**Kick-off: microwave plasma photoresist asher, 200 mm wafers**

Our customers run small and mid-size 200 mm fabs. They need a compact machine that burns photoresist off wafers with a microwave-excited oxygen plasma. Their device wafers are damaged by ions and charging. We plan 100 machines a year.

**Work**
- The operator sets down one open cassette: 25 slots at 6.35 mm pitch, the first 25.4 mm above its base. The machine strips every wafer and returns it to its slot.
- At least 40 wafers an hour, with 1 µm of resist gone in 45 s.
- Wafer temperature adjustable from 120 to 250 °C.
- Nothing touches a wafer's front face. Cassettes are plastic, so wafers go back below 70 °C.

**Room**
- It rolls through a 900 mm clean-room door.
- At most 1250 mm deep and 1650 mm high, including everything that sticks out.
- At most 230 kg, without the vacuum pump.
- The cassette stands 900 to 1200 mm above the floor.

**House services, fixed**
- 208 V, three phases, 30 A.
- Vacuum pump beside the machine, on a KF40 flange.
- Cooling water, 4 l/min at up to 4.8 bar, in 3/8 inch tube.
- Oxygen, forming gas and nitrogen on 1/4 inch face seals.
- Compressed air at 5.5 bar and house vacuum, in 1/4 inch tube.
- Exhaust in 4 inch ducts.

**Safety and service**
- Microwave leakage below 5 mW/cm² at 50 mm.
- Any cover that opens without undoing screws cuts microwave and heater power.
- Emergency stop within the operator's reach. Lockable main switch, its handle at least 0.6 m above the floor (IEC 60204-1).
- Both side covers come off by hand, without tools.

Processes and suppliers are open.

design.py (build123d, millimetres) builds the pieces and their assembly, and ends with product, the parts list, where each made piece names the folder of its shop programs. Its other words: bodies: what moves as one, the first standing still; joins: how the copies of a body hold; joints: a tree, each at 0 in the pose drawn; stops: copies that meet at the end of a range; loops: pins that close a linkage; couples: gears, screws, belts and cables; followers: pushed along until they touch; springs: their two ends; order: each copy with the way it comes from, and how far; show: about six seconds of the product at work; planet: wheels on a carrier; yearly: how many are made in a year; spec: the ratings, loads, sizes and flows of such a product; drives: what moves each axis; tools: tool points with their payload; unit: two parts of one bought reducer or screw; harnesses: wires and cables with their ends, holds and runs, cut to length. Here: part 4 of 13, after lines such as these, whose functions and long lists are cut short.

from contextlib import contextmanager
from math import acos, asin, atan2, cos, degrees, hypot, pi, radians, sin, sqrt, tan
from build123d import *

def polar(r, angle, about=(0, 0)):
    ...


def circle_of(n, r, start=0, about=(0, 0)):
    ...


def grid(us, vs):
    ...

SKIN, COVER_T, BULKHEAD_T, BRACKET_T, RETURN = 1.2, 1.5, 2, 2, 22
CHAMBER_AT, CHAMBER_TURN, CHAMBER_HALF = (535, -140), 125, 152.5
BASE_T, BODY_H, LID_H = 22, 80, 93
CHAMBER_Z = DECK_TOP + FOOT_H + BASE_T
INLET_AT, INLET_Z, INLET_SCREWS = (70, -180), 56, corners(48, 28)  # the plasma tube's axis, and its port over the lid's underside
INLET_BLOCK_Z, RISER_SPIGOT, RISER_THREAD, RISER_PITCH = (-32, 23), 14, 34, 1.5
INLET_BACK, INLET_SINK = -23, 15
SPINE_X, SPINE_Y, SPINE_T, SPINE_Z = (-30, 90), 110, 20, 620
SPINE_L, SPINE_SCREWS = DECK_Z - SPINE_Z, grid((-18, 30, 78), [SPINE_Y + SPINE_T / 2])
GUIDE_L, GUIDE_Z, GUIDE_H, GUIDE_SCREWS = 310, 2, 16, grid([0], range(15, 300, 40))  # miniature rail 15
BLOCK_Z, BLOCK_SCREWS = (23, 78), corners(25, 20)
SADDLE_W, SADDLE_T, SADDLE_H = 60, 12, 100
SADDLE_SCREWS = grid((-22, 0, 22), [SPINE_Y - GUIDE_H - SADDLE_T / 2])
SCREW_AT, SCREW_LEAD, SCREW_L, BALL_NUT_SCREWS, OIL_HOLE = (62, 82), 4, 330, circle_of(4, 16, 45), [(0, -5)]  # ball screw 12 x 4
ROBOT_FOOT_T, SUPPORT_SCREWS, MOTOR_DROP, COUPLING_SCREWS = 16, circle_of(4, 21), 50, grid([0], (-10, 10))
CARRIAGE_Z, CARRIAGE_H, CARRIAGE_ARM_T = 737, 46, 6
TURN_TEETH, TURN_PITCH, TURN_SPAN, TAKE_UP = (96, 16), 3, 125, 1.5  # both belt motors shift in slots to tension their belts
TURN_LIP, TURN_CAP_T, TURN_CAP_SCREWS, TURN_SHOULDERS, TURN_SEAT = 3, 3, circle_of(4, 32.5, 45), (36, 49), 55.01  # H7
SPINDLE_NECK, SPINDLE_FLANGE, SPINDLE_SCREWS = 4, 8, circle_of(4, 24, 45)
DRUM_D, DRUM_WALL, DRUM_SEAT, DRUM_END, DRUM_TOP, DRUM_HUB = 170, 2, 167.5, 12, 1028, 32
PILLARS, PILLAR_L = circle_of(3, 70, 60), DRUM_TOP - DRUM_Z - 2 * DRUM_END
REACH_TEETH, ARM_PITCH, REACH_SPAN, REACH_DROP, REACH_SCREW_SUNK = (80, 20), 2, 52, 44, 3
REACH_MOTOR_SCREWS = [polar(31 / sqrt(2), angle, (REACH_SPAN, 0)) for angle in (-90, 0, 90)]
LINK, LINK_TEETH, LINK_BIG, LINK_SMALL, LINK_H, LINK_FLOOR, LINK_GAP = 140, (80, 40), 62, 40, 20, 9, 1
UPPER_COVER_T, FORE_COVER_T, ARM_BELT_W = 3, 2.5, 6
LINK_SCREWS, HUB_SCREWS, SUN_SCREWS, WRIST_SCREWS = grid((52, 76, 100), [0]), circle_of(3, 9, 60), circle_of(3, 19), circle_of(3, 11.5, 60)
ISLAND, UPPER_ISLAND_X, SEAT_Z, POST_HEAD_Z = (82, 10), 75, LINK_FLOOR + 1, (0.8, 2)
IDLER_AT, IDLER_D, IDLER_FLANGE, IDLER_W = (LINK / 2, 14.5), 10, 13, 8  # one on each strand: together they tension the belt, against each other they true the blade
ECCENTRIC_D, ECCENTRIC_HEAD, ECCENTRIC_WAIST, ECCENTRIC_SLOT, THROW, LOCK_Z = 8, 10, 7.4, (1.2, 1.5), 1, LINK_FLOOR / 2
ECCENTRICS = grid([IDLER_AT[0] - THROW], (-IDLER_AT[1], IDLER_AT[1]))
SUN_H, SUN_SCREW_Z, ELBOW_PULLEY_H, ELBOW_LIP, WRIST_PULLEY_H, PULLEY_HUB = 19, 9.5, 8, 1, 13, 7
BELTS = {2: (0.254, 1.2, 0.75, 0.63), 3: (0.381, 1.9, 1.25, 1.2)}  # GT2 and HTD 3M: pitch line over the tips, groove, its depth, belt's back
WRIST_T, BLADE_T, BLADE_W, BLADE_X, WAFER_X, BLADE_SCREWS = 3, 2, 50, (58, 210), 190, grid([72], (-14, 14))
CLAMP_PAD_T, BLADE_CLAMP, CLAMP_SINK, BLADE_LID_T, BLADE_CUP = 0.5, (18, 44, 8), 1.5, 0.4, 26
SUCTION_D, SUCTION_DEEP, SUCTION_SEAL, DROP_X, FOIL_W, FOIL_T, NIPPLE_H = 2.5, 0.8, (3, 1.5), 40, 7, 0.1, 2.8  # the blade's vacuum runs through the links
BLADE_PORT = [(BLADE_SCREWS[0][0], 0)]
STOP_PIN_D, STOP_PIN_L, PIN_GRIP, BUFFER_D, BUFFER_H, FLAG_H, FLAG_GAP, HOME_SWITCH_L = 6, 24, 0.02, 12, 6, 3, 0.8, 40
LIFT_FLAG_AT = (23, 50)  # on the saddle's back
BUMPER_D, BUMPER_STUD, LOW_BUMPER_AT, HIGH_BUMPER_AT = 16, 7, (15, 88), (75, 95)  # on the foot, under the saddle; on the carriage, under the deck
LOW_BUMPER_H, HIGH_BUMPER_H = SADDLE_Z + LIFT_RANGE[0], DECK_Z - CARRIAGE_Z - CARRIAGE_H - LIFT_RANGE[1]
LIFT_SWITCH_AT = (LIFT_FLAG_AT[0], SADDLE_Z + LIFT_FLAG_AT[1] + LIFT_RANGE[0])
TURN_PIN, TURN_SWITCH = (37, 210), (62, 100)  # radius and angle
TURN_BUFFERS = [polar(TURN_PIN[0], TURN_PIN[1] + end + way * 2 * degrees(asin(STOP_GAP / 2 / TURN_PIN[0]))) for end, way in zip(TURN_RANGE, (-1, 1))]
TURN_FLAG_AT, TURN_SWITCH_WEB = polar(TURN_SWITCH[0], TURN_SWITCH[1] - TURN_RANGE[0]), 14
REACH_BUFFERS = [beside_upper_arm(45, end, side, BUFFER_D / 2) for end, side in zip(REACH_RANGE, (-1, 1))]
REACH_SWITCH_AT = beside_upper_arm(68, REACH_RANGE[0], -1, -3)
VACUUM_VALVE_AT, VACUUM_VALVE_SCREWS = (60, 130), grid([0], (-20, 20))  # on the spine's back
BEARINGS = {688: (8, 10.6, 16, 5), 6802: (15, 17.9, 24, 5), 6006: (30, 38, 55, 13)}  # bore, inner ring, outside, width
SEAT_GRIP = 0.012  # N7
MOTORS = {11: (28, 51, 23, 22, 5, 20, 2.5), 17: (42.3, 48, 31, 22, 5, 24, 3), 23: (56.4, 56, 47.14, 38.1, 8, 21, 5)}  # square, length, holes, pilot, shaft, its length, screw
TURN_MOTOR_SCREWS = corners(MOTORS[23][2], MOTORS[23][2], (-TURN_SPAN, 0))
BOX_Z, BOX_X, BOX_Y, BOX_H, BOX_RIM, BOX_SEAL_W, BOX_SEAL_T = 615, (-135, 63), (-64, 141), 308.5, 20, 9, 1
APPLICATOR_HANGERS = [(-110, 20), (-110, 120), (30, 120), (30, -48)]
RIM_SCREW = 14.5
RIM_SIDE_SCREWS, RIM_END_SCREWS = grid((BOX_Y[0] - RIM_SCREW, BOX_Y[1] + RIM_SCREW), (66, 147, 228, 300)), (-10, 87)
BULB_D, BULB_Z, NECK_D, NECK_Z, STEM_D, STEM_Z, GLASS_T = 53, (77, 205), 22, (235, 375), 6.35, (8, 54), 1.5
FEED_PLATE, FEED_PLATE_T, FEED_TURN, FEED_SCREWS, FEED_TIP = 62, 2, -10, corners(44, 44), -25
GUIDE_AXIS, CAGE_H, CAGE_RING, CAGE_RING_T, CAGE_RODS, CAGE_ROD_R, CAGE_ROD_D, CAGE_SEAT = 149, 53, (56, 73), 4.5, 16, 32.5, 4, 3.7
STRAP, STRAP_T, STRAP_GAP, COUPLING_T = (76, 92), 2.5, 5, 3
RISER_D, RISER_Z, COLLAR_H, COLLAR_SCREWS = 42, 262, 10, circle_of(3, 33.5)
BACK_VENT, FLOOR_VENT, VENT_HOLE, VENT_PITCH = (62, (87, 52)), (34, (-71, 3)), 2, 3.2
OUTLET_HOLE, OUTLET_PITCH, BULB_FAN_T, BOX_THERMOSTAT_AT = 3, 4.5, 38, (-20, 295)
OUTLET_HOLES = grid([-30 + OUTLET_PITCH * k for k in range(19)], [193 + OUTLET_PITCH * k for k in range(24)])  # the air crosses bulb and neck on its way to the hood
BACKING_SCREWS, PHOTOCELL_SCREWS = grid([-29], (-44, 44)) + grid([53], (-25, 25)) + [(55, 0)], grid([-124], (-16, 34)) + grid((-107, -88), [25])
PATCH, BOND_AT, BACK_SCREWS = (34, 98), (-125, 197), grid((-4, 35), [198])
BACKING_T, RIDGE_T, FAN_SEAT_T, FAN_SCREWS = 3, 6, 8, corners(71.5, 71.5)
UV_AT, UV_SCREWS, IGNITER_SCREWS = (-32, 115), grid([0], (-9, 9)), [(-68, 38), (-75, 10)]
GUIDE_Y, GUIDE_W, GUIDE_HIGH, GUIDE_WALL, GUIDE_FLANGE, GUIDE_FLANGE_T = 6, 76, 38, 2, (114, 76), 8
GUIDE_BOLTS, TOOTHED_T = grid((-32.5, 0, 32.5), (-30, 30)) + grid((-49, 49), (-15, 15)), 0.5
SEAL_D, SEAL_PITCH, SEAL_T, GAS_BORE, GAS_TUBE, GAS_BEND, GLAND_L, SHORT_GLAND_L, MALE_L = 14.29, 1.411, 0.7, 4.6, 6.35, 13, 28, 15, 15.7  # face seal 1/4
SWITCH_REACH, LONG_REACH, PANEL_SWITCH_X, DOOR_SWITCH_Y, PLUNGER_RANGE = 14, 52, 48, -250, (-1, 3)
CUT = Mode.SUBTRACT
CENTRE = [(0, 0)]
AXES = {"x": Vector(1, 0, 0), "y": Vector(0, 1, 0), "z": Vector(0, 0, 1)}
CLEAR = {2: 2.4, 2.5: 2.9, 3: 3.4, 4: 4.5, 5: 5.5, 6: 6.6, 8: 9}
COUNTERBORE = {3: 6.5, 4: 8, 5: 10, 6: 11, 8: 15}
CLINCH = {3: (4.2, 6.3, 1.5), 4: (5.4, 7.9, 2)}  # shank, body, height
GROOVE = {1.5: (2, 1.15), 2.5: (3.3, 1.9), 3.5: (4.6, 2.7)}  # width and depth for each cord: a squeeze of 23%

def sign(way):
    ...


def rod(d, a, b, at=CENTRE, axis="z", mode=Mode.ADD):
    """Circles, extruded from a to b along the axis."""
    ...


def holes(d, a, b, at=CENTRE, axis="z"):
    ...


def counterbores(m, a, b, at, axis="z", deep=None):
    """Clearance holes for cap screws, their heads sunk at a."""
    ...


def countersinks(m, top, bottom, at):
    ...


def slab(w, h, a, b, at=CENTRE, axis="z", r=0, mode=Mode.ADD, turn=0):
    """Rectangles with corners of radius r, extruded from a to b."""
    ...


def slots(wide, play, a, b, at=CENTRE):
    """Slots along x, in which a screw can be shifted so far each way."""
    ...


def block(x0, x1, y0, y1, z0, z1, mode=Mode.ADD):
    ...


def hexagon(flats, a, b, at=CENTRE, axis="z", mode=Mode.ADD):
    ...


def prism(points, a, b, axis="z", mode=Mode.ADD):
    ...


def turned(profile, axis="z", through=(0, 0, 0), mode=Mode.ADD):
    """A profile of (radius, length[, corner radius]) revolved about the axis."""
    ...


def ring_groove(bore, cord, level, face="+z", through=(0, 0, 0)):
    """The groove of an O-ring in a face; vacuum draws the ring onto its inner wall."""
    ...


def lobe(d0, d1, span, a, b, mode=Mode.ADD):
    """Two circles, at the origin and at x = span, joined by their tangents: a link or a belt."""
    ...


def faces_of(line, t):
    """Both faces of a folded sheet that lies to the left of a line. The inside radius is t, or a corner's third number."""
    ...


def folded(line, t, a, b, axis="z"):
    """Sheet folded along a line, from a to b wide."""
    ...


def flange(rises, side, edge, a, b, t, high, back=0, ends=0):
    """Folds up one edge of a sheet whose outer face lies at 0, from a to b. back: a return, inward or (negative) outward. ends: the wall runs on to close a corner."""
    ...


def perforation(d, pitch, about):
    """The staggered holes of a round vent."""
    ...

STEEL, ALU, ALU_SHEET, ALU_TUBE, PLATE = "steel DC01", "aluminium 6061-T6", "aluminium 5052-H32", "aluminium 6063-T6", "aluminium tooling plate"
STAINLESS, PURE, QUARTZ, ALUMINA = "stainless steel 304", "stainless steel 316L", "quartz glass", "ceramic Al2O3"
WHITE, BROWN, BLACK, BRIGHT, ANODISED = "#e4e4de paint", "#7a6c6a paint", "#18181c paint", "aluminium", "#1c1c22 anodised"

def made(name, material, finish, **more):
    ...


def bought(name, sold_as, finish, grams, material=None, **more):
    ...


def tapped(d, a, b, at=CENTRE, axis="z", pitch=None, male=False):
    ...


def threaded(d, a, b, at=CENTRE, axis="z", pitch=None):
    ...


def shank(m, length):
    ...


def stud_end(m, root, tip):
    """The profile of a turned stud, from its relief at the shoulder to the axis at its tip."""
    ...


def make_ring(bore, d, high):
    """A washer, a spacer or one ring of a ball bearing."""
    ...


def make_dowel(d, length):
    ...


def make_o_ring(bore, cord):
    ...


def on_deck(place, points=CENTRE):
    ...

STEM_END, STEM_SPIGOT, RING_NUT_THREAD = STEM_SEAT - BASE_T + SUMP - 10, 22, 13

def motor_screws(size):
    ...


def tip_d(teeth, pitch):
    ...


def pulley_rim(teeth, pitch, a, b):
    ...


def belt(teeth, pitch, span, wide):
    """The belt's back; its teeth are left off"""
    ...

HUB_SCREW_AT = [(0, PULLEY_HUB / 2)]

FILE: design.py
def hub_pulley(teeth, pitch, bore, hub, wide, m, flanged=False):
    """The hub with its set screw stands on z = 0, the rim on the hub."""
    top = PULLEY_HUB + wide
    with BuildPart() as pulley:
        rod(hub, 0, PULLEY_HUB)
        pulley_rim(teeth, pitch, PULLEY_HUB, top)
        if flanged:
            rod(hub, top, top + 1)
        holes(bore, 0, top + 1)
        holes(m, 0, hub / 2, HUB_SCREW_AT, "x")
    return pulley.part


def set_screw_hole(m, bore, hub):
    return tapped(m, hub / 2, bore / 2, HUB_SCREW_AT, "x")


@made("Turn pulley", ALU, BRIGHT)
def make_turn_pulley():
    return hub_pulley(TURN_TEETH[0], TURN_PITCH, BEARINGS[6006][0], BEARINGS[6006][1], 11, 4)


@bought("Turn pinion", "timing pulley 3 mm pitch, 16 teeth, bore 8", BRIGHT, 8, "aluminium", threads=set_screw_hole(3, 8, 18))
def make_turn_pinion():
    return hub_pulley(TURN_TEETH[1], TURN_PITCH, 8, 18, 11, 3, flanged=True)


@bought("Turn belt", "timing belt 3 mm pitch, 9 wide, endless, 429 long", "black rubber", 10, "rubber", flexible=True)
def make_turn_belt():
    return belt(TURN_TEETH, TURN_PITCH, TURN_SPAN, 9)


@made("Reach pulley", ALU, BRIGHT)
def make_reach_pulley():
    return hub_pulley(REACH_TEETH[0], ARM_PITCH, BEARINGS[6802][0], 25, 8, 4)


@bought("Reach pinion", "timing pulley 2 mm pitch, 20 teeth, bore 5", BRIGHT, 5, "aluminium", threads=set_screw_hole(3, 5, 15))
def make_reach_pinion():
    return hub_pulley(REACH_TEETH[1], ARM_PITCH, 5, 15, 8, 3, flanged=True)


@bought("Reach belt", "timing belt 2 mm pitch, 6 wide, endless, 212 long", "black rubber", 2, "rubber", flexible=True)
def make_reach_belt():
    return belt(REACH_TEETH, ARM_PITCH, REACH_SPAN, ARM_BELT_W)


@made("Shoulder pulley", ALU, BRIGHT)
def make_shoulder_pulley():
    with BuildPart() as pulley:
        rod(46, 0, SUN_H - ELBOW_PULLEY_H)
        pulley_rim(LINK_TEETH[0], ARM_PITCH, SUN_H - ELBOW_PULLEY_H, SUN_H)
        holes(27, 0, SUN_H)
        counterbores(3, SUN_H, 0, SUN_SCREWS, deep=SUN_H - SUN_SCREW_Z)
    return pulley.part


@made("Elbow pulley", ALU, BRIGHT)
def make_elbow_pulley():
    with BuildPart() as pulley:
        pulley_rim(LINK_TEETH[1], ARM_PITCH, 0, ELBOW_PULLEY_H)
        holes(20, 0, ELBOW_PULLEY_H)
    return pulley.part


POST_FLAT = BEARINGS[688][0] / 2 - 0.5


@made("Forearm pulley", ALU, BRIGHT)
def make_forearm_pulley():
    with BuildPart() as pulley:
        rod(10.5, -ELBOW_LIP, 1)
        pulley_rim(LINK_TEETH[1], ARM_PITCH, 1, ELBOW_PULLEY_H)
        holes(BEARINGS[688][0], -ELBOW_LIP, ELBOW_PULLEY_H)
        block(POST_FLAT, POST_FLAT + 1, -2.5, 2.5, -ELBOW_LIP, ELBOW_PULLEY_H)
    return pulley.part


@made("Wrist pulley", ALU, BRIGHT)
def make_wrist_pulley():
    _, _, seat, wide = BEARINGS[688]
    with BuildPart() as pulley:
        pulley_rim(LINK_TEETH[0], ARM_PITCH, 0, ELBOW_PULLEY_H)
        rod(30, ELBOW_PULLEY_H, WRIST_PULLEY_H)
        holes(seat - SEAT_GRIP, 0, 2 * wide)
        holes(seat - 2, 0, WRIST_PULLEY_H)
        holes(3, WRIST_PULLEY_H - 8, WRIST_PULLEY_H, WRIST_SCREWS)
    return pulley.part


def strand(a, ra, b, rb):
    """The ends of the belt's straight between two wheels. One that bears on its back has a negative radius."""
    way = Vector(b) - Vector(a)
    normal = degrees(atan2(way.Y, way.X) + acos((ra - rb) / way.length))
    return polar(ra, normal, a), polar(rb, normal, b)


@bought("Arm belt", "timing belt 2 mm pitch, 6 wide, endless, 404 long", "black rubber", 3, "rubber", flexible=True)
def make_arm_belt():  # its teeth are left off
    back = BELTS[ARM_PITCH][3]
    with BuildPart() as loop:
        for over, mode in ((back, Mode.ADD), (0, CUT)):
            (big, small), idler = (tip_d(n, ARM_PITCH) / 2 + over for n in LINK_TEETH), over - back - IDLER_D / 2
            (a, b), (c, d) = strand((0, 0), big, IDLER_AT, idler), strand(IDLER_AT, idler, (LINK, 0), small)
            with BuildSketch():
                with BuildLine():
                    Line(a, b)
                    RadiusArc(b, c, idler)
                    Line(c, d)
                    mirror(about=Plane.XZ)
                    ThreePointArc(a, (-big, 0), (a[0], -a[1]))
                    ThreePointArc(d, (LINK + small, 0), (d[0], -d[1]))
                make_face()
            extrude(amount=ARM_BELT_W, dir=AXES["z"], mode=mode)
    return loop.part


IDLER = "smooth flanged idler 3 x 10 x 8 on two sealed ball bearings"


@bought("Idler sleeve", IDLER, "bright steel", 0.8, "bearing steel")
def make_idler_sleeve():
    return make_ring(3.05, 5, IDLER_W)


@bought("Idler roller", IDLER, BRIGHT, 2, "aluminium")
def make_idler_roller():
    side = [(2.55, 0.2), (IDLER_FLANGE / 2, 0.2), (IDLER_FLANGE / 2, 0.7), (IDLER_D / 2, 0.8)]
    with BuildPart() as roller:
        turned(side + [(r, IDLER_W - z) for r, z in side[::-1]])
    return roller.part

@made("Idler eccentric", "stainless steel 303", "stainless")
def make_idler_eccentric(milled=True):
    """A screwdriver turns it from under the link, and a set screw locks it by its waist."""
    r, waist, head = ECCENTRIC_D / 2 - 0.02, ECCENTRIC_WAIST / 2, ECCENTRIC_HEAD / 2
    with BuildPart() as eccentric:
        turned([(0, 0), (r - 0.4, 0), (r, 0.4), (r, LOCK_Z - 1.75), (waist, LOCK_Z - 1.75), (waist, LOCK_Z + 1.75), (r, LOCK_Z + 1.75), (r, LINK_FLOOR), (head, LINK_FLOOR), (head, SEAT_Z), (0, SEAT_Z)])
        if milled:
            holes(3, SEAT_Z - 6.5, SEAT_Z, [(THROW, 0)])
            slab(ECCENTRIC_D, ECCENTRIC_SLOT[0], 0, ECCENTRIC_SLOT[1], mode=CUT)
    return eccentric.part


def make_stop_pin():
    return make_dowel(STOP_PIN_D, STOP_PIN_L)


@made("Stop buffer", "acetal (POM)", "white plastic")
def make_stop_buffer():
    return make_ring(4.1, BUFFER_D, BUFFER_H)


@bought("Low bumper", f"urethane stop bumper {BUMPER_D} x {LOW_BUMPER_H}, 90 Shore A, stud M4", "black rubber", 4, "rubber PU", threads=threaded(4, 0, -BUMPER_STUD))
@bought("High bumper", f"urethane stop bumper {BUMPER_D} x {HIGH_BUMPER_H}, 90 Shore A, stud M4", "black rubber", 7, "rubber PU", threads=threaded(4, 0, -BUMPER_STUD))
def make_bumper(high):
    with BuildPart() as bumper:
        turned(shank(4, BUMPER_STUD) + [(2, 0), (BUMPER_D / 2, 0), (BUMPER_D / 2, high, 1), (0, high)])
    return bumper.part


FLAG_AF, FLAG_STUD = 10, 8


@made("Home flag", "free-cutting steel 11SMnPb30", "nickel", threads=threaded(4, -2, -FLAG_STUD))
def make_home_flag():
    with BuildPart() as flag:
        hexagon(FLAG_AF, 0, FLAG_H)
        turned(stud_end(4, 0, -FLAG_STUD) + [(0, 0)])
    return flag.part


@bought("Home switch", "inductive proximity switch M8 x 1, 40 long, 2 mm, 24 V, with lead", "nickel", 14, "brass", threads=threaded(8, 0, -HOME_SWITCH_L, pitch=1))
def make_home_switch():
    with BuildPart() as switch:
        rod(8, -HOME_SWITCH_L, 0)
        rod(4.5, -HOME_SWITCH_L - 4, -HOME_SWITCH_L)
    return switch.part


VACUUM_PORTS = grid((-9, 9), [9])


@bought("Vacuum valve", "3/2 solenoid valve for vacuum with vacuum switch, 24 V 1 W, push-in 4 mm and 1/4 inch", "dark grey plastic", 85, "PBT-GF30")
def make_vacuum_valve():
    with BuildPart() as valve:
        slab(36, 50, 0, 18, axis="y", r=2)
        slab(14, 16, 25, 52, VACUUM_PORTS, r=1)
        rod(10, -33, -25, VACUUM_PORTS)
        holes(2.5, -33, -8, VACUUM_PORTS)
        holes(3, -11, 11, [(9, -9)], "x")
        counterbores(3, 18, 0, VACUUM_VALVE_SCREWS, "y", 9)
    return valve.part


@bought("Rotary fitting", "ball-bearing rotary push-in fitting M5 for 4 mm hose", "nickel", 9, "brass", threads=threaded(5, 0, -4))
def make_rotary_fitting():
    with BuildPart() as fitting:
        rod(5, -4, 0)
        hexagon(10, 0, 9)
        rod(9, 9, 22)
        holes(SUCTION_D, -4, 22)
    return fitting.part


# ======================================================================== Wafer robot: lift and turn


@made("Robot spine", PLATE, BRIGHT)
def make_robot_spine():
    with BuildPart() as spine:
        block(*SPINE_X, 0, SPINE_T, 0, SPINE_L)
        holes(3, 0, 13, [(x, GUIDE_Z + z) for x, z in GUIDE_SCREWS], "y")
        holes(8, 0, SPINE_T, [LIFT_SWITCH_AT], "y")
        holes(3, SPINE_T - 9, SPINE_T, on_deck(Pos(*VACUUM_VALVE_AT), VACUUM_VALVE_SCREWS), "y")
        slab(96, 130, 16, SPINE_T, [(sum(SPINE_X) / 2, 265)], "y", 12, CUT)
        for a, b in ((0, 19), (SPINE_L - 19, SPINE_L)):
            holes(6, a, b, [(x, y - SPINE_Y) for x, y in SPINE_SCREWS])
    return spine.part


@made("Robot foot", ALU, BRIGHT)
def make_robot_foot():
    (x, y), back = SCREW_AT, SPINE_Y + SPINE_T - SCREW_AT[1]
    with BuildPart() as foot:
        prism([(-32, -32, 5), (32, -32, 5), (32, back), (SPINE_X[0] - x, back), (SPINE_X[0] - x, back - SPINE_T, 5)], -ROBOT_FOOT_T, 0)
        holes(34, -ROBOT_FOOT_T, 0)
        holes(4, -ROBOT_FOOT_T, 0, [*SUPPORT_SCREWS, (LOW_BUMPER_AT[0] - x, LOW_BUMPER_AT[1] - y)])
        holes(5, -ROBOT_FOOT_T, 0, motor_screws(23))
        holes(CLEAR[6], -ROBOT_FOOT_T, 0, [(u - x, v - y) for u, v in SPINE_SCREWS])
    return foot.part


SADDLE_BLOCK_SCREWS = [(x, z + v) for z in BLOCK_Z for x, v in BLOCK_SCREWS]


@made("Robot saddle", ALU, BRIGHT, threads=tapped(4, 0, -SADDLE_T, [LIFT_FLAG_AT], "y"))
def make_robot_saddle():
    with BuildPart() as saddle:
        block(-SADDLE_W / 2, SADDLE_W / 2, -SADDLE_T, 0, 0, SADDLE_H)
        holes(CLEAR[3], -SADDLE_T, 0, SADDLE_BLOCK_SCREWS, "y")
        holes(4, -SADDLE_T, 0, [LIFT_FLAG_AT], "y")
        holes(6, SADDLE_H - 18, SADDLE_H, [(x, -SADDLE_T / 2) for x, _ in SADDLE_SCREWS])
    return saddle.part


@made("Robot carriage", ALU, BRIGHT)
def make_robot_carriage():
    back = SPINE_Y - GUIDE_H
    with BuildPart() as carriage:
        prism([(-TURN_SPAN - 32, -38, 6), (38, -38, 30), (38, 30, 11), (84, 58, 8), (84, 104, 6), (44, 104, 4), (34, back, 11), (-38, back, 4), (-38, 38, 11), (-TURN_SPAN - 32, 38, 6)], 0, CARRIAGE_H)
        block(-TURN_SPAN - 32, -50, -38, 38, CARRIAGE_ARM_T, CARRIAGE_H, CUT)
        holes(TURN_SHOULDERS[1], 0, CARRIAGE_H)
        holes(TURN_SEAT, 0, CARRIAGE_H - TURN_LIP)
        holes(3, 0, 9, TURN_CAP_SCREWS)
        holes(24, 0, CARRIAGE_H, [SCREW_AT])
        holes(4, 0, 13, on_deck(Pos(*SCREW_AT), BALL_NUT_SCREWS))
        holes(CLEAR[6], 0, CARRIAGE_H, SADDLE_SCREWS)
        slots(MOTORS[23][3] + 0.4, TAKE_UP, 0, CARRIAGE_ARM_T, [(-TURN_SPAN, 0)])
        slots(CLEAR[5], TAKE_UP, 0, CARRIAGE_ARM_T, TURN_MOTOR_SCREWS)
        holes(4, CARRIAGE_H - 13, CARRIAGE_H, [*TURN_BUFFERS, HIGH_BUMPER_AT])
        holes(8, 0, CARRIAGE_H, [polar(*TURN_SWITCH)])
        holes(20, 0, CARRIAGE_H - TURN_SWITCH_WEB, [polar(*TURN_SWITCH)])
    return carriage.part


TURN_HUB_Z, TURN_SPACER_L = -CARRIAGE_H - TURN_CAP_T, CARRIAGE_H - TURN_LIP - 2 * BEARINGS[6006][3]
SPINDLE_END = TURN_HUB_Z - 28


@made("Turn inner spacer", STAINLESS, "stainless")
def make_turn_inner_spacer():
    return make_ring(BEARINGS[6006][0] + 0.2, TURN_SHOULDERS[0], TURN_SPACER_L)


@made("Turn outer spacer", STAINLESS, "stainless")
def make_turn_outer_spacer():
    return make_ring(TURN_SHOULDERS[1], BEARINGS[6006][2] - 0.2, TURN_SPACER_L)


@made("Turn bearing cap", ALU, BRIGHT)
def make_turn_bearing_cap():
    """Clamps both outer rings and their spacer against the carriage's lip."""
    with BuildPart() as cap:
        rod(75, 0, TURN_CAP_T)
        holes(TURN_SHOULDERS[1], 0, TURN_CAP_T)
        countersinks(3, TURN_CAP_T, 0, TURN_CAP_SCREWS)
    return cap.part


@bought("Turn shim", "ground shim ring 30 x 37 x 3", "bright steel", 8.5, "steel")
def make_turn_shim():
    return make_ring(BEARINGS[6006][0] + 0.1, 37, TURN_CAP_T)


@made("Robot spindle", STAINLESS, "stainless", threads=threaded(30, SPINDLE_END, SPINDLE_END + RING_NUT_THREAD, pitch=1.5))
def make_robot_spindle():
    top, end = SPINDLE_NECK + SPINDLE_FLANGE, SPINDLE_END
    with BuildPart() as spindle:
        turned([(10, top + 3), (15, top + 3), (15, top), (30, top), (30, SPINDLE_NECK), (TURN_SHOULDERS[0] / 2, SPINDLE_NECK), (TURN_SHOULDERS[0] / 2, -TURN_LIP), (15, -TURN_LIP), (15, end + 1), (14, end), (10, end)])
        holes(5, SPINDLE_NECK, top, SPINDLE_SCREWS)
        block(14.5, 16, -8, 8, TURN_HUB_Z - 6.5, TURN_HUB_Z - 0.5, CUT)  # flat for the pulley's set screw
    return spindle.part


@made("Drum floor", ALU, ANODISED, threads=tapped(4, 0, DRUM_END, [TURN_FLAG_AT]))
def make_drum_floor():
    with BuildPart() as floor:
        rod(DRUM_D, 0, DRUM_END - 4)
        rod(DRUM_SEAT - 0.4, DRUM_END - 4, DRUM_END)
        holes(30, 0, DRUM_END)
        holes(CLEAR[5], 0, DRUM_END, SPINDLE_SCREWS)
        counterbores(5, 0, DRUM_END, PILLARS)
        holes(STOP_PIN_D - PIN_GRIP, 0, DRUM_END, [polar(*TURN_PIN)])
        holes(4, 0, DRUM_END, [TURN_FLAG_AT])
    return floor.part


@made("Drum pillar", ALU, BRIGHT)
def make_drum_pillar():
    with BuildPart() as pillar:
        rod(16, 0, PILLAR_L)
        holes(5, 0, 13)
        holes(5, PILLAR_L - 13, PILLAR_L)
    return pillar.part


@made("Drum shell", ALU_TUBE, ANODISED)
def make_drum_shell():
    with BuildPart() as shell:
        rod(DRUM_D, 0, PILLAR_L + 8)
        holes(DRUM_D - 2 * DRUM_WALL, 0, PILLAR_L + 8)
        for z in (0, PILLAR_L + 3):
            rod(DRUM_SEAT, z, z + 5, mode=CUT)
    return shell.part


@made("Drum top", ALU, ANODISED, threads=tapped(8, 0, -DRUM_END, [REACH_SWITCH_AT], pitch=1))
def make_drum_top():
    r, (_, _, seat, wide) = DRUM_D / 2, BEARINGS[6802]
    with BuildPart() as top:
        turned([(0, 0), (r - 1, 0), (r, -1), (r, 4 - DRUM_END), (DRUM_SEAT / 2 - 0.2, 4 - DRUM_END), (DRUM_SEAT / 2 - 0.2, -DRUM_END), (17, -DRUM_END, 1), (17, -DRUM_HUB), (0, -DRUM_HUB)])
        holes(seat - 2, -DRUM_HUB, 0)
        holes(seat - SEAT_GRIP, -wide, 0)
        holes(seat - SEAT_GRIP, -DRUM_HUB, wide - DRUM_HUB)
        holes(3, -9, 0, SUN_SCREWS)
        counterbores(5, 0, -DRUM_END, PILLARS)
        slots(CLEAR[3], TAKE_UP, -DRUM_END, 0, REACH_MOTOR_SCREWS)
        slots(COUNTERBORE[3], TAKE_UP, -REACH_SCREW_SUNK, 0, REACH_MOTOR_SCREWS)
        holes(4, -DRUM_END, 0, REACH_BUFFERS)
        holes(8, -DRUM_END, 0, [REACH_SWITCH_AT])
    return top.part


# ======================================================================== Wafer robot: arm

SHOULDER_TOP, REACH_HUB_Z = LINK_GAP + LINK_H, -DRUM_HUB - 1
LINK_RISE = LINK_H + UPPER_COVER_T + LINK_GAP
SHOULDER_END = REACH_HUB_Z - 16


def seal_pocket(top, at=CENTRE, gap=0):
    """For the small O-ring that passes the vacuum on to the face above."""
    holes(SUCTION_SEAL[0] + 2 * SUCTION_SEAL[1], top + gap - GROOVE[SUCTION_SEAL[1]][1], top, at)


def channel(wide, x0, x1, a, b, mode=CUT):
    with BuildSketch(Plane.XY.offset(a)) as slot:
        with Locations(((x0 + x1) / 2, 0)):
            SlotCenterToCenter(x1 - x0, wide)
    extrude(slot.sketch, b - a, dir=AXES["z"], mode=mode)


def suction_bridge(top):
    """Leads the vacuum up on the joint's axis, over the pulley under a foil, and down again."""
    holes(2, 0, top, [(0, 0), (DROP_X, 0)])
    channel(SUCTION_D, 0, DROP_X, top - SUCTION_DEEP, top)


@made("Shoulder shaft", STAINLESS, "stainless")
def make_shoulder_shaft():
    with BuildPart() as shaft:
        turned([(0, SHOULDER_TOP), (13, SHOULDER_TOP), (13, 5), (8.75, 5), (8.75, 0), (7.5, 0), (7.5, SHOULDER_END + 0.5), (7, SHOULDER_END), (0, SHOULDER_END)])
        holes(3.2, SHOULDER_END, SHOULDER_TOP)
        holes(4, SHOULDER_END, SHOULDER_END + 40)
        holes(5, SHOULDER_END, SHOULDER_END + 8)
        seal_pocket(SHOULDER_TOP)
        holes(3, SHOULDER_TOP - 7, SHOULDER_TOP, HUB_SCREWS)
        block(7, 8, -5, 5, REACH_HUB_Z - 6.5, REACH_HUB_Z - 0.5, CUT)  # flat for the pulley's set screw
    return shaft.part


def link_tub(d0, d1, island_x):
    """An open link: a way for the belt round an island that takes the cover's screws, and a boss for the post at its tip."""
    lobe(d0, d1, LINK, 0, LINK_H)
    lobe(d0 - 6, d1 - 6, LINK, LINK_FLOOR, LINK_H, CUT)
    slab(*ISLAND, LINK_FLOOR, LINK_H, [(island_x, 0)], r=4)
    holes(ECCENTRIC_D, 0, LINK_FLOOR, ECCENTRICS)
    for x, y in ECCENTRICS:
        holes(3, y, 2 * y, [(x, LOCK_Z)], "y")
    holes(3, LINK_H - 8, LINK_H, LINK_SCREWS)
    rod(10.5, LINK_FLOOR, SEAT_Z, [(LINK, 0)])
    holes(BEARINGS[688][0] - PIN_GRIP, 0, SEAT_Z, [(LINK, 0)])
    holes(12.5, 0, POST_HEAD_Z[1], [(LINK, 0)])
    seal_pocket(LINK_H, [(DROP_X, 0)])
    holes(2, 0, LINK_H, [(DROP_X, 0)])
    channel(SUCTION_D, DROP_X, LINK, 0, SUCTION_DEEP)


@made("Upper arm", ALU, ANODISED)
def make_upper_arm():
    with BuildPart() as arm:
        link_tub(LINK_BIG, LINK_SMALL, UPPER_ISLAND_X)
        holes(52, 0, LINK_FLOOR)
    return arm.part


@made("Upper arm cover", STAINLESS, "blackened steel")
def make_upper_arm_cover():
    with BuildPart() as cover:
        lobe(LINK_BIG, LINK_SMALL, LINK, 0, UPPER_COVER_T)
        holes(26, 0, UPPER_COVER_T, [(LINK, 0)])
        countersinks(3, UPPER_COVER_T, 0, LINK_SCREWS + HUB_SCREWS)
        suction_bridge(UPPER_COVER_T)
    return cover.part


@made("Forearm", ALU, ANODISED)
def make_forearm():
    foot, seat = SEAT_Z - LINK_RISE, BEARINGS[688][2]
    with BuildPart() as arm:
        link_tub(LINK_SMALL, LINK_BIG, LINK - UPPER_ISLAND_X)
        rod(22, foot + 8, 0)
        rod(19.96, foot, foot + 8)
        holes(seat - 2, foot, LINK_FLOOR)
        holes(seat - SEAT_GRIP, foot, LINK_FLOOR - ELBOW_LIP)
    return arm.part


@made("Forearm cover", ALU, ANODISED)
def make_forearm_cover():
    with BuildPart() as cover:
        lobe(LINK_SMALL, LINK_BIG, LINK, 0, FORE_COVER_T)
        holes(31, 0, FORE_COVER_T, [(LINK, 0)])
        countersinks(3, FORE_COVER_T, 0, LINK_SCREWS)
        suction_bridge(FORE_COVER_T)
    return cover.part


@made("Cover foil", STAINLESS, "stainless")
def make_cover_foil():
    with BuildPart() as foil:
        channel(FOIL_W, 0, DROP_X, 0, FOIL_T, Mode.ADD)
    return foil.part


@made("Link foil", STAINLESS, "stainless")
def make_link_foil():
    with BuildPart() as foil:
        lobe(FOIL_W, 18, LINK - DROP_X, 0, FOIL_T)
    return foil.part


def joint_post(top):
    (under, over), r = POST_HEAD_Z, BEARINGS[688][0] / 2
    turned([(0, under), (6, under), (6, over), (r, over), (r, top - 0.4), (r - 0.4, top), (0, top)])
    holes(SUCTION_D, under, top)
    holes(5, top - 10, top)


ELBOW_POST_L, WRIST_POST_L = LINK_RISE + LINK_FLOOR + ELBOW_PULLEY_H - 0.2, SEAT_Z + 2 * BEARINGS[688][3] - 0.2


@made("Elbow post", STAINLESS, "stainless", threads=tapped(5, ELBOW_POST_L, ELBOW_POST_L - 8))
def make_elbow_post():
    with BuildPart() as post:
        joint_post(ELBOW_POST_L)
        block(POST_FLAT, 5, -4, 4, LINK_RISE + LINK_FLOOR - ELBOW_LIP, ELBOW_POST_L, CUT)
    return post.part


@bought("Elbow spacer", "ground bearing spacer 8.1 x 10.5 x 12", "stainless", 3.3, STAINLESS)
def make_elbow_spacer():
    return make_ring(8.1, 10.5, LINK_RISE + LINK_FLOOR - ELBOW_LIP - SEAT_Z - 2 * BEARINGS[688][3])


@made("Wrist post", STAINLESS, "stainless", threads=tapped(5, WRIST_POST_L, WRIST_POST_L - 8))
def make_wrist_post():
    with BuildPart() as post:
        joint_post(WRIST_POST_L)
    return post.part


NIPPLE_AF, NIPPLE_STUD, NIPPLE_GAP = 9, 7, 0.2


@made("Joint nipple", "stainless steel 303", "stainless", threads=threaded(5, -2, -NIPPLE_STUD))
def make_joint_nipple():
    """Clamps a joint's bearings on the post; its O-ring turns under the next link's cover."""
    with BuildPart() as nipple:
        hexagon(NIPPLE_AF, 0, NIPPLE_H)
        turned(stud_end(5, 0, -NIPPLE_STUD) + [(0, 0)])
        holes(2, -NIPPLE_STUD, NIPPLE_H)
        seal_pocket(NIPPLE_H, gap=NIPPLE_GAP)
    return nipple.part


@made("Wrist plate", STAINLESS, "blackened steel")
def make_wrist_plate():
    with BuildPart() as plate:
        prism([(-18, -18, 16), (82, -22, 2), (82, 22, 2), (-18, 18, 16)], 0, WRIST_T)
        suction_bridge(WRIST_T)
        channel(SUCTION_D, DROP_X, BLADE_PORT[0][0], 0, SUCTION_DEEP)
        holes(2, 0, WRIST_T, BLADE_PORT)
        seal_pocket(WRIST_T, BLADE_PORT)
        countersinks(3, WRIST_T, 0, WRIST_SCREWS)
        holes(3, 0, WRIST_T, BLADE_SCREWS)
    return plate.part


@made("Blade", ALUMINA, "#6f6a62 ceramic")
def make_blade():
    with BuildPart() as blade:
        prism([(BLADE_X[0], -BLADE_W / 2, 3), (BLADE_X[1], -BLADE_W / 2, 15), (BLADE_X[1], BLADE_W / 2, 15), (BLADE_X[0], BLADE_W / 2, 3)], 0, BLADE_T)
        holes(CLEAR[3], 0, BLADE_T, BLADE_SCREWS)
        holes(BLADE_CUP, BLADE_T - BLADE_LID_T, BLADE_T, [(WAFER_X, 0)])
        channel(FOIL_W + 0.2, BLADE_PORT[0][0], WAFER_X, BLADE_T - BLADE_LID_T, BLADE_T)
        channel(SUCTION_D, BLADE_PORT[0][0], WAFER_X, BLADE_T - BLADE_LID_T - SUCTION_DEEP, BLADE_T)
        holes(2, 0, BLADE_T, BLADE_PORT)
    return blade.part


@made("Blade lid", ALUMINA, "#6f6a62 ceramic")
def make_blade_lid():
    """Shuts the blade's channel as far as the cup under the wafer's middle."""
    with BuildPart() as lid:
        channel(FOIL_W, BLADE_PORT[0][0], WAFER_X - BLADE_CUP / 2, 0, BLADE_LID_T, Mode.ADD)
    return lid.part


CLAMP_SCREWS = [(0, y) for _, y in BLADE_SCREWS]


@made("Clamp pad", "silicone", "#b5533c rubber")
def make_clamp_pad():
    with BuildPart() as pad:
        slab(*BLADE_CLAMP[:2], 0, CLAMP_PAD_T, r=2)
        holes(CLEAR[3], 0, CLAMP_PAD_T, CLAMP_SCREWS)
    return pad.part


@made("Blade clamp", ALU, ANODISED)
def make_blade_clamp():
    with BuildPart() as clamp:
        slab(*BLADE_CLAMP[:2], 0, BLADE_CLAMP[2], r=2)
        counterbores(3, BLADE_CLAMP[2], 0, CLAMP_SCREWS, deep=CLAMP_SINK)
    return clamp.part


# ======================================================================== Face seals, 1/4 inch


def bead(z, s):
    return [(GAS_BORE / 2, z - 0.4 * s), (3.3, z - 0.4 * s), (3.75, z), (4.1, z), (4.55, z - 0.4 * s)]


def male_end(z, s, axis="z"):
    """The bead's tip lies at z and looks the way s."""
    turned(bead(z, s) + [(6.1, z - 0.4 * s), (6.1, z - 4.8 * s), (SEAL_D / 2, z - 4.8 * s), (SEAL_D / 2, z - MALE_L * s), (GAS_BORE / 2, z - MALE_L * s)], axis)


def female_end(z, s, axis="z"):
    hexagon(19.05, z - 7.9 * s, z + 12.7 * s, axis=axis)
    turned([(0, z - 7.9 * s), (GAS_BORE / 2, z - 7.9 * s)] + bead(z, s) + [(SEAL_D / 2, z - 0.4 * s), (SEAL_D / 2, z + 12.7 * s), (0, z + 12.7 * s)], axis, mode=CUT)


def seal_thread(z, s, axis="z", male=True):
    return tapped(SEAL_D, *((z - 4.8 * s, z - 14.2 * s) if male else (z + 12.7 * s, z)), axis=axis, pitch=SEAL_PITCH, male=male)


def both_ends(length, axis="x", male=True):
    return seal_thread(-length / 2, -1, axis, male) + seal_thread(length / 2, 1, axis, male)


@bought("Seal gasket", "face seal gasket 1/4, nickel", "nickel", 0.5, "nickel alloy 200")
def make_seal_gasket():
    return make_ring(5.6, 11.9, SEAL_T)


@bought("Orifice gasket", "face seal gasket 1/4, nickel, with orifice 0.5", "nickel", 0.7, "nickel alloy 200")
def make_orifice_gasket():
    return make_ring(0.5, 11.9, SEAL_T)


@bought("Short gland", "short face seal gland 1/4 with female nut, weld end", "stainless", 36, PURE, threads=seal_thread(0, -1, male=False))
@bought("Seal gland", "face seal gland 1/4 with female nut, weld end", "stainless", 38, PURE, threads=seal_thread(0, -1, male=False))
def make_seal_gland(length=GLAND_L):
    with BuildPart() as gland:
        rod(GAS_TUBE, 7, length)
        female_end(0, -1)
        holes(GAS_BORE, 0, length)
    return gland.part


@bought("Male gland", "face seal gland 1/4 with male nut, weld end", "stainless", 26, PURE, threads=seal_thread(0, -1))
def make_male_gland():
    with BuildPart() as gland:
        male_end(0, -1)
        hexagon(16, MALE_L, MALE_L + 6)
        rod(GAS_TUBE, MALE_L, GLAND_L)
        holes(GAS_BORE, 0, GLAND_L)
    return gland.part


def gas_tube(points):
    with BuildPart() as line:
        with BuildLine() as path:
            FilletPolyline(*points, radius=GAS_BEND)
        with BuildSketch(Plane(points[0], z_dir=Vector(points[1]) - Vector(points[0]))):
            Circle(GAS_TUBE / 2)
            Circle(GAS_BORE / 2, mode=CUT)
        sweep(path=path.line)
    return line.part


# ======================================================================== Applicator


@made("Applicator wall", ALU_SHEET, BRIGHT)
def make_applicator_wall():
    (x0, x1), (y0, y1), t = BOX_X, BOX_Y, COVER_T
    with BuildPart() as wall:
        folded([(x1, y0 - BOX_RIM), (x1, y0), (x0, y0), (x0, y1)], t, 0, BOX_H)
        holes(CLINCH[3][0], x1 - t, x1, RIM_SIDE_SCREWS[:4], "x")
        slab(GUIDE_W - 2 * GUIDE_WALL, GUIDE_HIGH - 2 * GUIDE_WALL, x0 - t, x0, [(GUIDE_Y, GUIDE_AXIS)], "x", mode=CUT)
        holes(CLEAR[4], x0 - t, x0, [(GUIDE_Y + y, GUIDE_AXIS + z) for y, z in GUIDE_BOLTS], "x")
        holes(CLINCH[3][0], x0 - t, x0, BACK_SCREWS, "x")
        holes(9.2, y0 - t, y0, [UV_AT], "y")
        holes(CLEAR[4], y0 - t, y0, [BOX_THERMOSTAT_AT], "y")
        holes(CLEAR[3], y0 - t, y0, IGNITER_SCREWS + [(UV_AT[0], UV_AT[1] + z) for _, z in UV_SCREWS], "y")
        holes(VENT_HOLE, x0 - t, x0, perforation(BACK_VENT[0], VENT_PITCH, BACK_VENT[1]), "x")
    return wall.part


@made("Applicator side", ALU_SHEET, BRIGHT)
def make_applicator_side():
    (x0, x1), y, t = BOX_X, BOX_Y[1], COVER_T
    with BuildPart() as side:
        folded([(x0 - t, y), (x1, y), (x1, y + BOX_RIM)], t, 0, BOX_H)
        holes(CLINCH[3][0], x1 - t, x1, RIM_SIDE_SCREWS[4:], "x")
        holes(CLEAR[4], y, y + t, [BOND_AT], "y")
        holes(OUTLET_HOLE, y, y + t, OUTLET_HOLES, "y")
    return side.part


def applicator_end(rises):
    block(BOX_X[0] - COVER_T, BOX_X[1], BOX_Y[0] - COVER_T, BOX_Y[1] + COVER_T, 0, sign(rises) * COVER_T)
    flange(rises, "+x", BOX_X[1], BOX_Y[0] - COVER_T, BOX_Y[1] + COVER_T, COVER_T, BOX_RIM)
    holes(CLINCH[3][0], BOX_X[1] - COVER_T, BOX_X[1], grid(RIM_END_SCREWS, [sign(rises) * RIM_SCREW]), "x")


@made("Applicator floor", ALU_SHEET, BRIGHT)
def make_applicator_floor():
    with BuildPart() as floor:
        applicator_end("-z")
        holes(26, -COVER_T, 0)
        holes(6, -COVER_T, 0, on_deck(Rot(0, 0, FEED_TURN), FEED_SCREWS))
        holes(CLEAR[3], -COVER_T, 0, BACKING_SCREWS + PHOTOCELL_SCREWS)
        holes(VENT_HOLE, -COVER_T, 0, perforation(FLOOR_VENT[0], VENT_PITCH, FLOOR_VENT[1]))
    return floor.part


@made("Applicator roof", ALU_SHEET, BRIGHT)
def make_applicator_roof():
    with BuildPart() as roof:
        applicator_end("+z")
        holes(BULB_D + 3, 0, COVER_T)  # the plasma tube comes out this way
        holes(CLEAR[3], 0, COVER_T, COLLAR_SCREWS)
        holes(CLEAR[5], 0, COVER_T, APPLICATOR_HANGERS)
    return roof.part


RIM_SCREWS = RIM_SIDE_SCREWS + grid(RIM_END_SCREWS, (-RIM_SCREW, BOX_H + RIM_SCREW))


@made("Applicator cover", ALU_SHEET, BRIGHT)
def make_applicator_cover():
    with BuildPart() as cover:
        block(0, COVER_T, BOX_Y[0] - BOX_RIM, BOX_Y[1] + BOX_RIM, -BOX_RIM, BOX_H + BOX_RIM)
        slab(LONG_REACH + 12, 30, 0, COVER_T, [(BOX_Y[0] - COVER_T - LONG_REACH / 2, GUIDE_AXIS)], "x", 4)  # this tongue presses the cover's own interlock
        holes(CLEAR[3], 0, COVER_T, RIM_SCREWS, "x")
    return cover.part


@bought("Applicator gasket", "conductive shielding gasket, strip 9 x 1 in a frame 223 x 326.5, soft silicone filled with nickel-graphite, conductive adhesive, 100 dB at 2.45 GHz", "black rubber", 19, "silicone")
def make_applicator_gasket():
    """Bonds the bare cover to the bare rim all round, so that the seam is no slot."""
    with BuildPart() as gasket:
        block(0, BOX_SEAL_T, BOX_Y[0] - BOX_SEAL_W, BOX_Y[1] + BOX_SEAL_W, -BOX_SEAL_W, BOX_H + BOX_SEAL_W)
        block(0, BOX_SEAL_T, *BOX_Y, 0, BOX_H, CUT)
    return gasket.part


BULB_LINE = [(STEM_D / 2, STEM_Z[0]), (STEM_D / 2, STEM_Z[1] - 3, 1), (5, STEM_Z[1] + 1, 1), (5, BULB_Z[0]), (BULB_D / 2, BULB_Z[0], 17), (BULB_D / 2, BULB_Z[1], 25), (NECK_D / 2, NECK_Z[0], 6), (NECK_D / 2, NECK_Z[1])]
THIMBLE_D, THIMBLE_H, THIMBLE_HOLES = 14, 31, {"x": range(6, 26, 4), "y": range(8, 26, 4)}


@made("Plasma tube", QUARTZ, "clear")
def make_plasma_tube():
    outer, inner = faces_of(BULB_LINE, GLASS_T)
    with BuildPart() as bulb:
        turned(outer + inner[::-1])
    return bulb.part


@made("Gas diffuser", QUARTZ, "clear")
def make_gas_diffuser():
    r = THIMBLE_D / 2
    with BuildPart() as thimble:
        turned([(r - GLASS_T, 0), (r, 0), (r, THIMBLE_H, 4), (0, THIMBLE_H), (0, THIMBLE_H - GLASS_T), (r - GLASS_T, THIMBLE_H - GLASS_T, 4 - GLASS_T)])
        for axis, levels in THIMBLE_HOLES.items():
            holes(1, -r, r, grid([0], levels), axis)
    return thimble.part


@made("Feed plate", STAINLESS, "stainless")
def make_feed_plate():
    with BuildPart() as plate:
        slab(FEED_PLATE, FEED_PLATE, 0, FEED_PLATE_T, r=5)
        holes(CLEAR[3], 0, FEED_PLATE_T, FEED_SCREWS)
        holes(11.1, 0, FEED_PLATE_T)
    return plate.part


@made("Feed backing", ALU_SHEET, BRIGHT)
def make_feed_backing():
    with BuildPart() as plate:
        prism([(-36, -52, 5), (59, -32, 5), (59, 32, 5), (-36, 52, 5)], -BACKING_T, 0)
        holes(24, -BACKING_T, 0)
        holes(3, -BACKING_T, 0, BACKING_SCREWS + on_deck(Rot(0, 0, FEED_TURN), FEED_SCREWS))
    return plate.part


@made("Photocell bracket", ALU_SHEET, BRIGHT)
def make_photocell_bracket():
    x, y = FLOOR_VENT[1]
    with BuildPart() as bracket:
        folded([(-101, -2), (-95, -2), (-95, -30), (x + 10, -30)], BRACKET_T, y - 10, y + 10, "y")
        prism([(-130, -22), (-101, -22), (-101, 20), (-83, 20), (-83, 40), (-130, 40)], -2, 0)
        holes(CLINCH[3][0], -2, 0, PHOTOCELL_SCREWS)
        holes(8.2, -30, -28, [FLOOR_VENT[1]])
    return bracket.part


@made("Applicator patch", ALU_SHEET, BRIGHT)
def make_applicator_patch():
    with BuildPart() as patch:
        block(0, BRACKET_T, 2, PATCH[0], -PATCH[1], 0)
    return patch.part


FEED_COUPLING = "quick coupling 1/4 tube to male face seal"


@bought("Feed coupling", FEED_COUPLING, "stainless", 35, PURE, threads=seal_thread(FEED_TIP, -1) + threaded(11, 17, 10, pitch=1))
def make_feed_coupling():
    with BuildPart() as body:
        male_end(FEED_TIP, -1)
        hexagon(16, FEED_TIP + MALE_L, 0)
        turned([(0, 0), (5.5, 0), (5.5, 3), (4.5, 4), (4.5, 8), (5.5, 10), (5.5, 17), (0, 17)])
        holes(GAS_BORE, FEED_TIP, 17)
        holes(STEM_D + 0.3, STEM_Z[0], 17)
    return body.part

@bought("Feed nut", "knurled nut for quick coupling 1/4", "stainless", 6, PURE, threads=tapped(11, 10, 17, pitch=1))
def make_feed_nut():
    with BuildPart() as nut:
        turned([(5.5, 10), (7, 10), (7, 20, 0.8), (3.35, 20), (3.35, 18.15), (5.15, 18.15), (5.15, 17), (5.5, 17)])
        holes(0.7, 12, 18.5, circle_of(30, 7.05))
    return nut.part


CAGE = circle_of(CAGE_RODS, CAGE_ROD_R)


@made("Cage ring", ALU, BRIGHT)
def make_cage_ring():
    with BuildPart() as ring:
        rod(CAGE_RING[1], 0, CAGE_RING_T)
        holes(CAGE_RING[0], 0, CAGE_RING_T)
        holes(CAGE_ROD_D + 0.1, CAGE_RING_T - CAGE_SEAT, CAGE_RING_T, CAGE)
    return ring.part


CAGE_ROD_L = CAGE_H - 2 * (CAGE_RING_T - CAGE_SEAT)


@made("Cage rod", ALU, BRIGHT)
def make_cage_rod():
    return make_dowel(CAGE_ROD_D, CAGE_ROD_L)


@made("Cage strap", ALU, BRIGHT)
def make_cage_strap():
    """Ties every second rod together, as in a magnetron's anode."""
    with BuildPart() as strap:
        with BuildSketch():
            Circle(STRAP[1] / 2)
            Circle(STRAP[0] / 2, mode=CUT)
            with PolarLocations(CAGE_ROD_R + 4, CAGE_RODS // 2):
                Rectangle(6, 6)
        extrude(amount=STRAP_T)
        holes(CAGE_ROD_D + 0.1, 0, STRAP_T, CAGE)
    return strap.part


@made("Feed ridge", ALU, BRIGHT)
def make_feed_ridge():
    root, foot = BOX_X[0] + COUPLING_T, STRAP_GAP / 2 + STRAP_T
    with BuildPart() as ridge:
        prism([(root, 12), (-STRAP[1] / 2, foot), (-STRAP[0] / 2 - 1, foot), (-STRAP[0] / 2 - 1, foot + 4), (root, 25)], -RIDGE_T / 2, RIDGE_T / 2, "y")
    return ridge.part


@made("Coupling plate", ALU, BRIGHT)
def make_coupling_plate():
    with BuildPart() as plate:
        slab(115, 88, 0, COUPLING_T, axis="x")
        slab(GUIDE_W - 2 * GUIDE_WALL, GUIDE_HIGH - 2 * GUIDE_WALL, 0, COUPLING_T, axis="x", mode=CUT)
        holes(CLEAR[4], 0, COUPLING_T, GUIDE_BOLTS, "x")
    return plate.part


@bought("Toothed washer", "lock washer with outside teeth 4.3 x 9.5", "stainless", 0.2, "stainless spring steel 301")
def make_toothed_washer():
    with BuildPart() as washer:
        rod(9.5, 0, TOOTHED_T)
        holes(4.3, 0, TOOTHED_T)
        with BuildSketch():
            with PolarLocations(4.75, 8):
                Rectangle(2.5, 1.5)
        extrude(amount=TOOTHED_T, mode=CUT)
    return washer.part


RISER_TOP = CHAMBER_Z + BODY_H + INLET_Z + INLET_BLOCK_Z[0] + RISER_SPIGOT - BOX_Z
LINER_Z = NECK_Z[1] + 6


@made("Riser", ALU, "#8d8e92 anodised", threads=threaded(RISER_THREAD, RISER_TOP - 3, RISER_TOP - 11, pitch=RISER_PITCH))
def make_riser():
    """Below cut-off for the microwaves; it seals on the plasma tube's neck."""
    r, top, socket, seal = RISER_D / 2, RISER_TOP, NECK_D / 2 + 0.25, NECK_Z[1] - 18
    shoulder = top - RISER_SPIGOT - 0.5
    with BuildPart() as riser:
        turned([(r - 2, RISER_Z), (r - 0.7, RISER_Z), (r, RISER_Z + 1.5), (r, shoulder), (15.8, shoulder), (15.8, top - 11), (RISER_THREAD / 2, top - 11), (RISER_THREAD / 2, top - 3.5), (16, top - 2.5), (16, top), (socket, top), (socket, LINER_Z), (9.5, LINER_Z), (9.5, LINER_Z - 4), (socket, LINER_Z - 4),
                (socket, seal + 1.65), (NECK_D / 2 + 1.9, seal + 1.65), (NECK_D / 2 + 1.9, seal - 1.65), (socket, seal - 1.65), (socket, seal - 8), (r - 2, seal - 22)])
        ring_groove(25, 1.5, top)
    return riser.part


@made("Riser liner", QUARTZ, "clear")
def make_riser_liner():
    return make_ring(NECK_D - 2 * GLASS_T, NECK_D, RISER_TOP - LINER_Z - 1)


@made("Riser collar", ALU, BRIGHT)
def make_riser_collar():
    (wide, deep), bore, mid = GROOVE[2.5], RISER_D / 2 + 0.15, COLLAR_H / 2
    root = RISER_D / 2 + deep
    with BuildPart() as collar:
        turned([(bore, 0), (38, 0), (38, COLLAR_H), (bore + 1, COLLAR_H), (bore, COLLAR_H - 1), (bore, mid + wide / 2), (root, mid + wide / 2), (root, mid - wide / 2), (bore, mid - wide / 2)])
        holes(3, 0, COLLAR_H, COLLAR_SCREWS)
    return collar.part


@bought("Riser gasket", "conductive shielding O-ring 42 x 2.5, silicone filled with silvered aluminium, 100 dB at 2.45 GHz", "#8f9299 rubber", 1.4, "silicone")
def make_riser_gasket():
    """Bonds a bare band of the riser to the collar all round, so that no microwaves pass between them."""
    return make_o_ring(RISER_D, 2.5)


INLET_FACE = -CHAMBER_HALF - INLET_AT[1]


@made("Inlet block", ALU, BRIGHT, threads=tapped(RISER_THREAD, INLET_BLOCK_Z[0], INLET_BLOCK_Z[0] + RISER_SPIGOT - 2.4, pitch=RISER_PITCH))
def make_inlet_block():
    with BuildPart() as inlet:
        block(-30, 30, INLET_BACK, INLET_FACE, *INLET_BLOCK_Z)
        holes(RISER_THREAD, INLET_BLOCK_Z[0], INLET_BLOCK_Z[0] + RISER_SPIGOT - 2.4)
        holes(RISER_THREAD - RISER_PITCH, INLET_BLOCK_Z[0], INLET_BLOCK_Z[0] + RISER_SPIGOT)
        holes(19, INLET_BLOCK_Z[0], 0)
        holes(20, -12, INLET_FACE, axis="y")
        ring_groove(34, 2.5, INLET_FACE, "+y")
        counterbores(4, INLET_BACK, INLET_FACE, INLET_SCREWS, "y", INLET_SINK)
    return inlet.part


@made("Igniter sleeve", ALU, BRIGHT)
def make_igniter_sleeve():
    with BuildPart() as sleeve:
        rod(26, 0, 4)
        rod(9, -46, 0)
        holes(6.55, -46, 4)
        holes(3, 0, 4, UV_SCREWS)
    return sleeve.part


@bought("Igniter lamp", "mercury pen lamp, ultraviolet, 5 W", "black plastic", 15, "glass")
def make_igniter_lamp():
    with BuildPart() as lamp:
        turned([(0, -54), (3.25, -54, 2.5), (3.25, 4), (4.75, 4), (4.75, 38), (0, 38)])
    return lamp.part


@bought("Igniter supply", "pen lamp power supply 200 to 240 V, 18 mA, with toggle switch", BLACK, 650, "steel", threads=tapped(3, 0, -8, IGNITER_SCREWS, "y"))
def make_igniter_supply():
    with BuildPart() as supply:
        slab(58, 42, -80, 33, [(-29, 23)], "x", 2)
        slab(80, 44, 43.5, 44, [(-21, -29)], r=3, mode=CUT)  # recess for the rating plate
        slab(22, 12, 33, 33.5, [(-24, 27)], "x", 3)  # the switch's legend plate
        hexagon(11, 33, 35, [(-24, 27)], "x")
        turned([(0, 0), (4, 0), (4, 7), (1.5, 7), (2.2, 18, 1.8), (0, 18)], "x", (33, -24, 27))
        rod(10, 33, 37, [(-24, 9)], "x")
        holes(3, -8, 0, IGNITER_SCREWS, "y")
    return supply.part
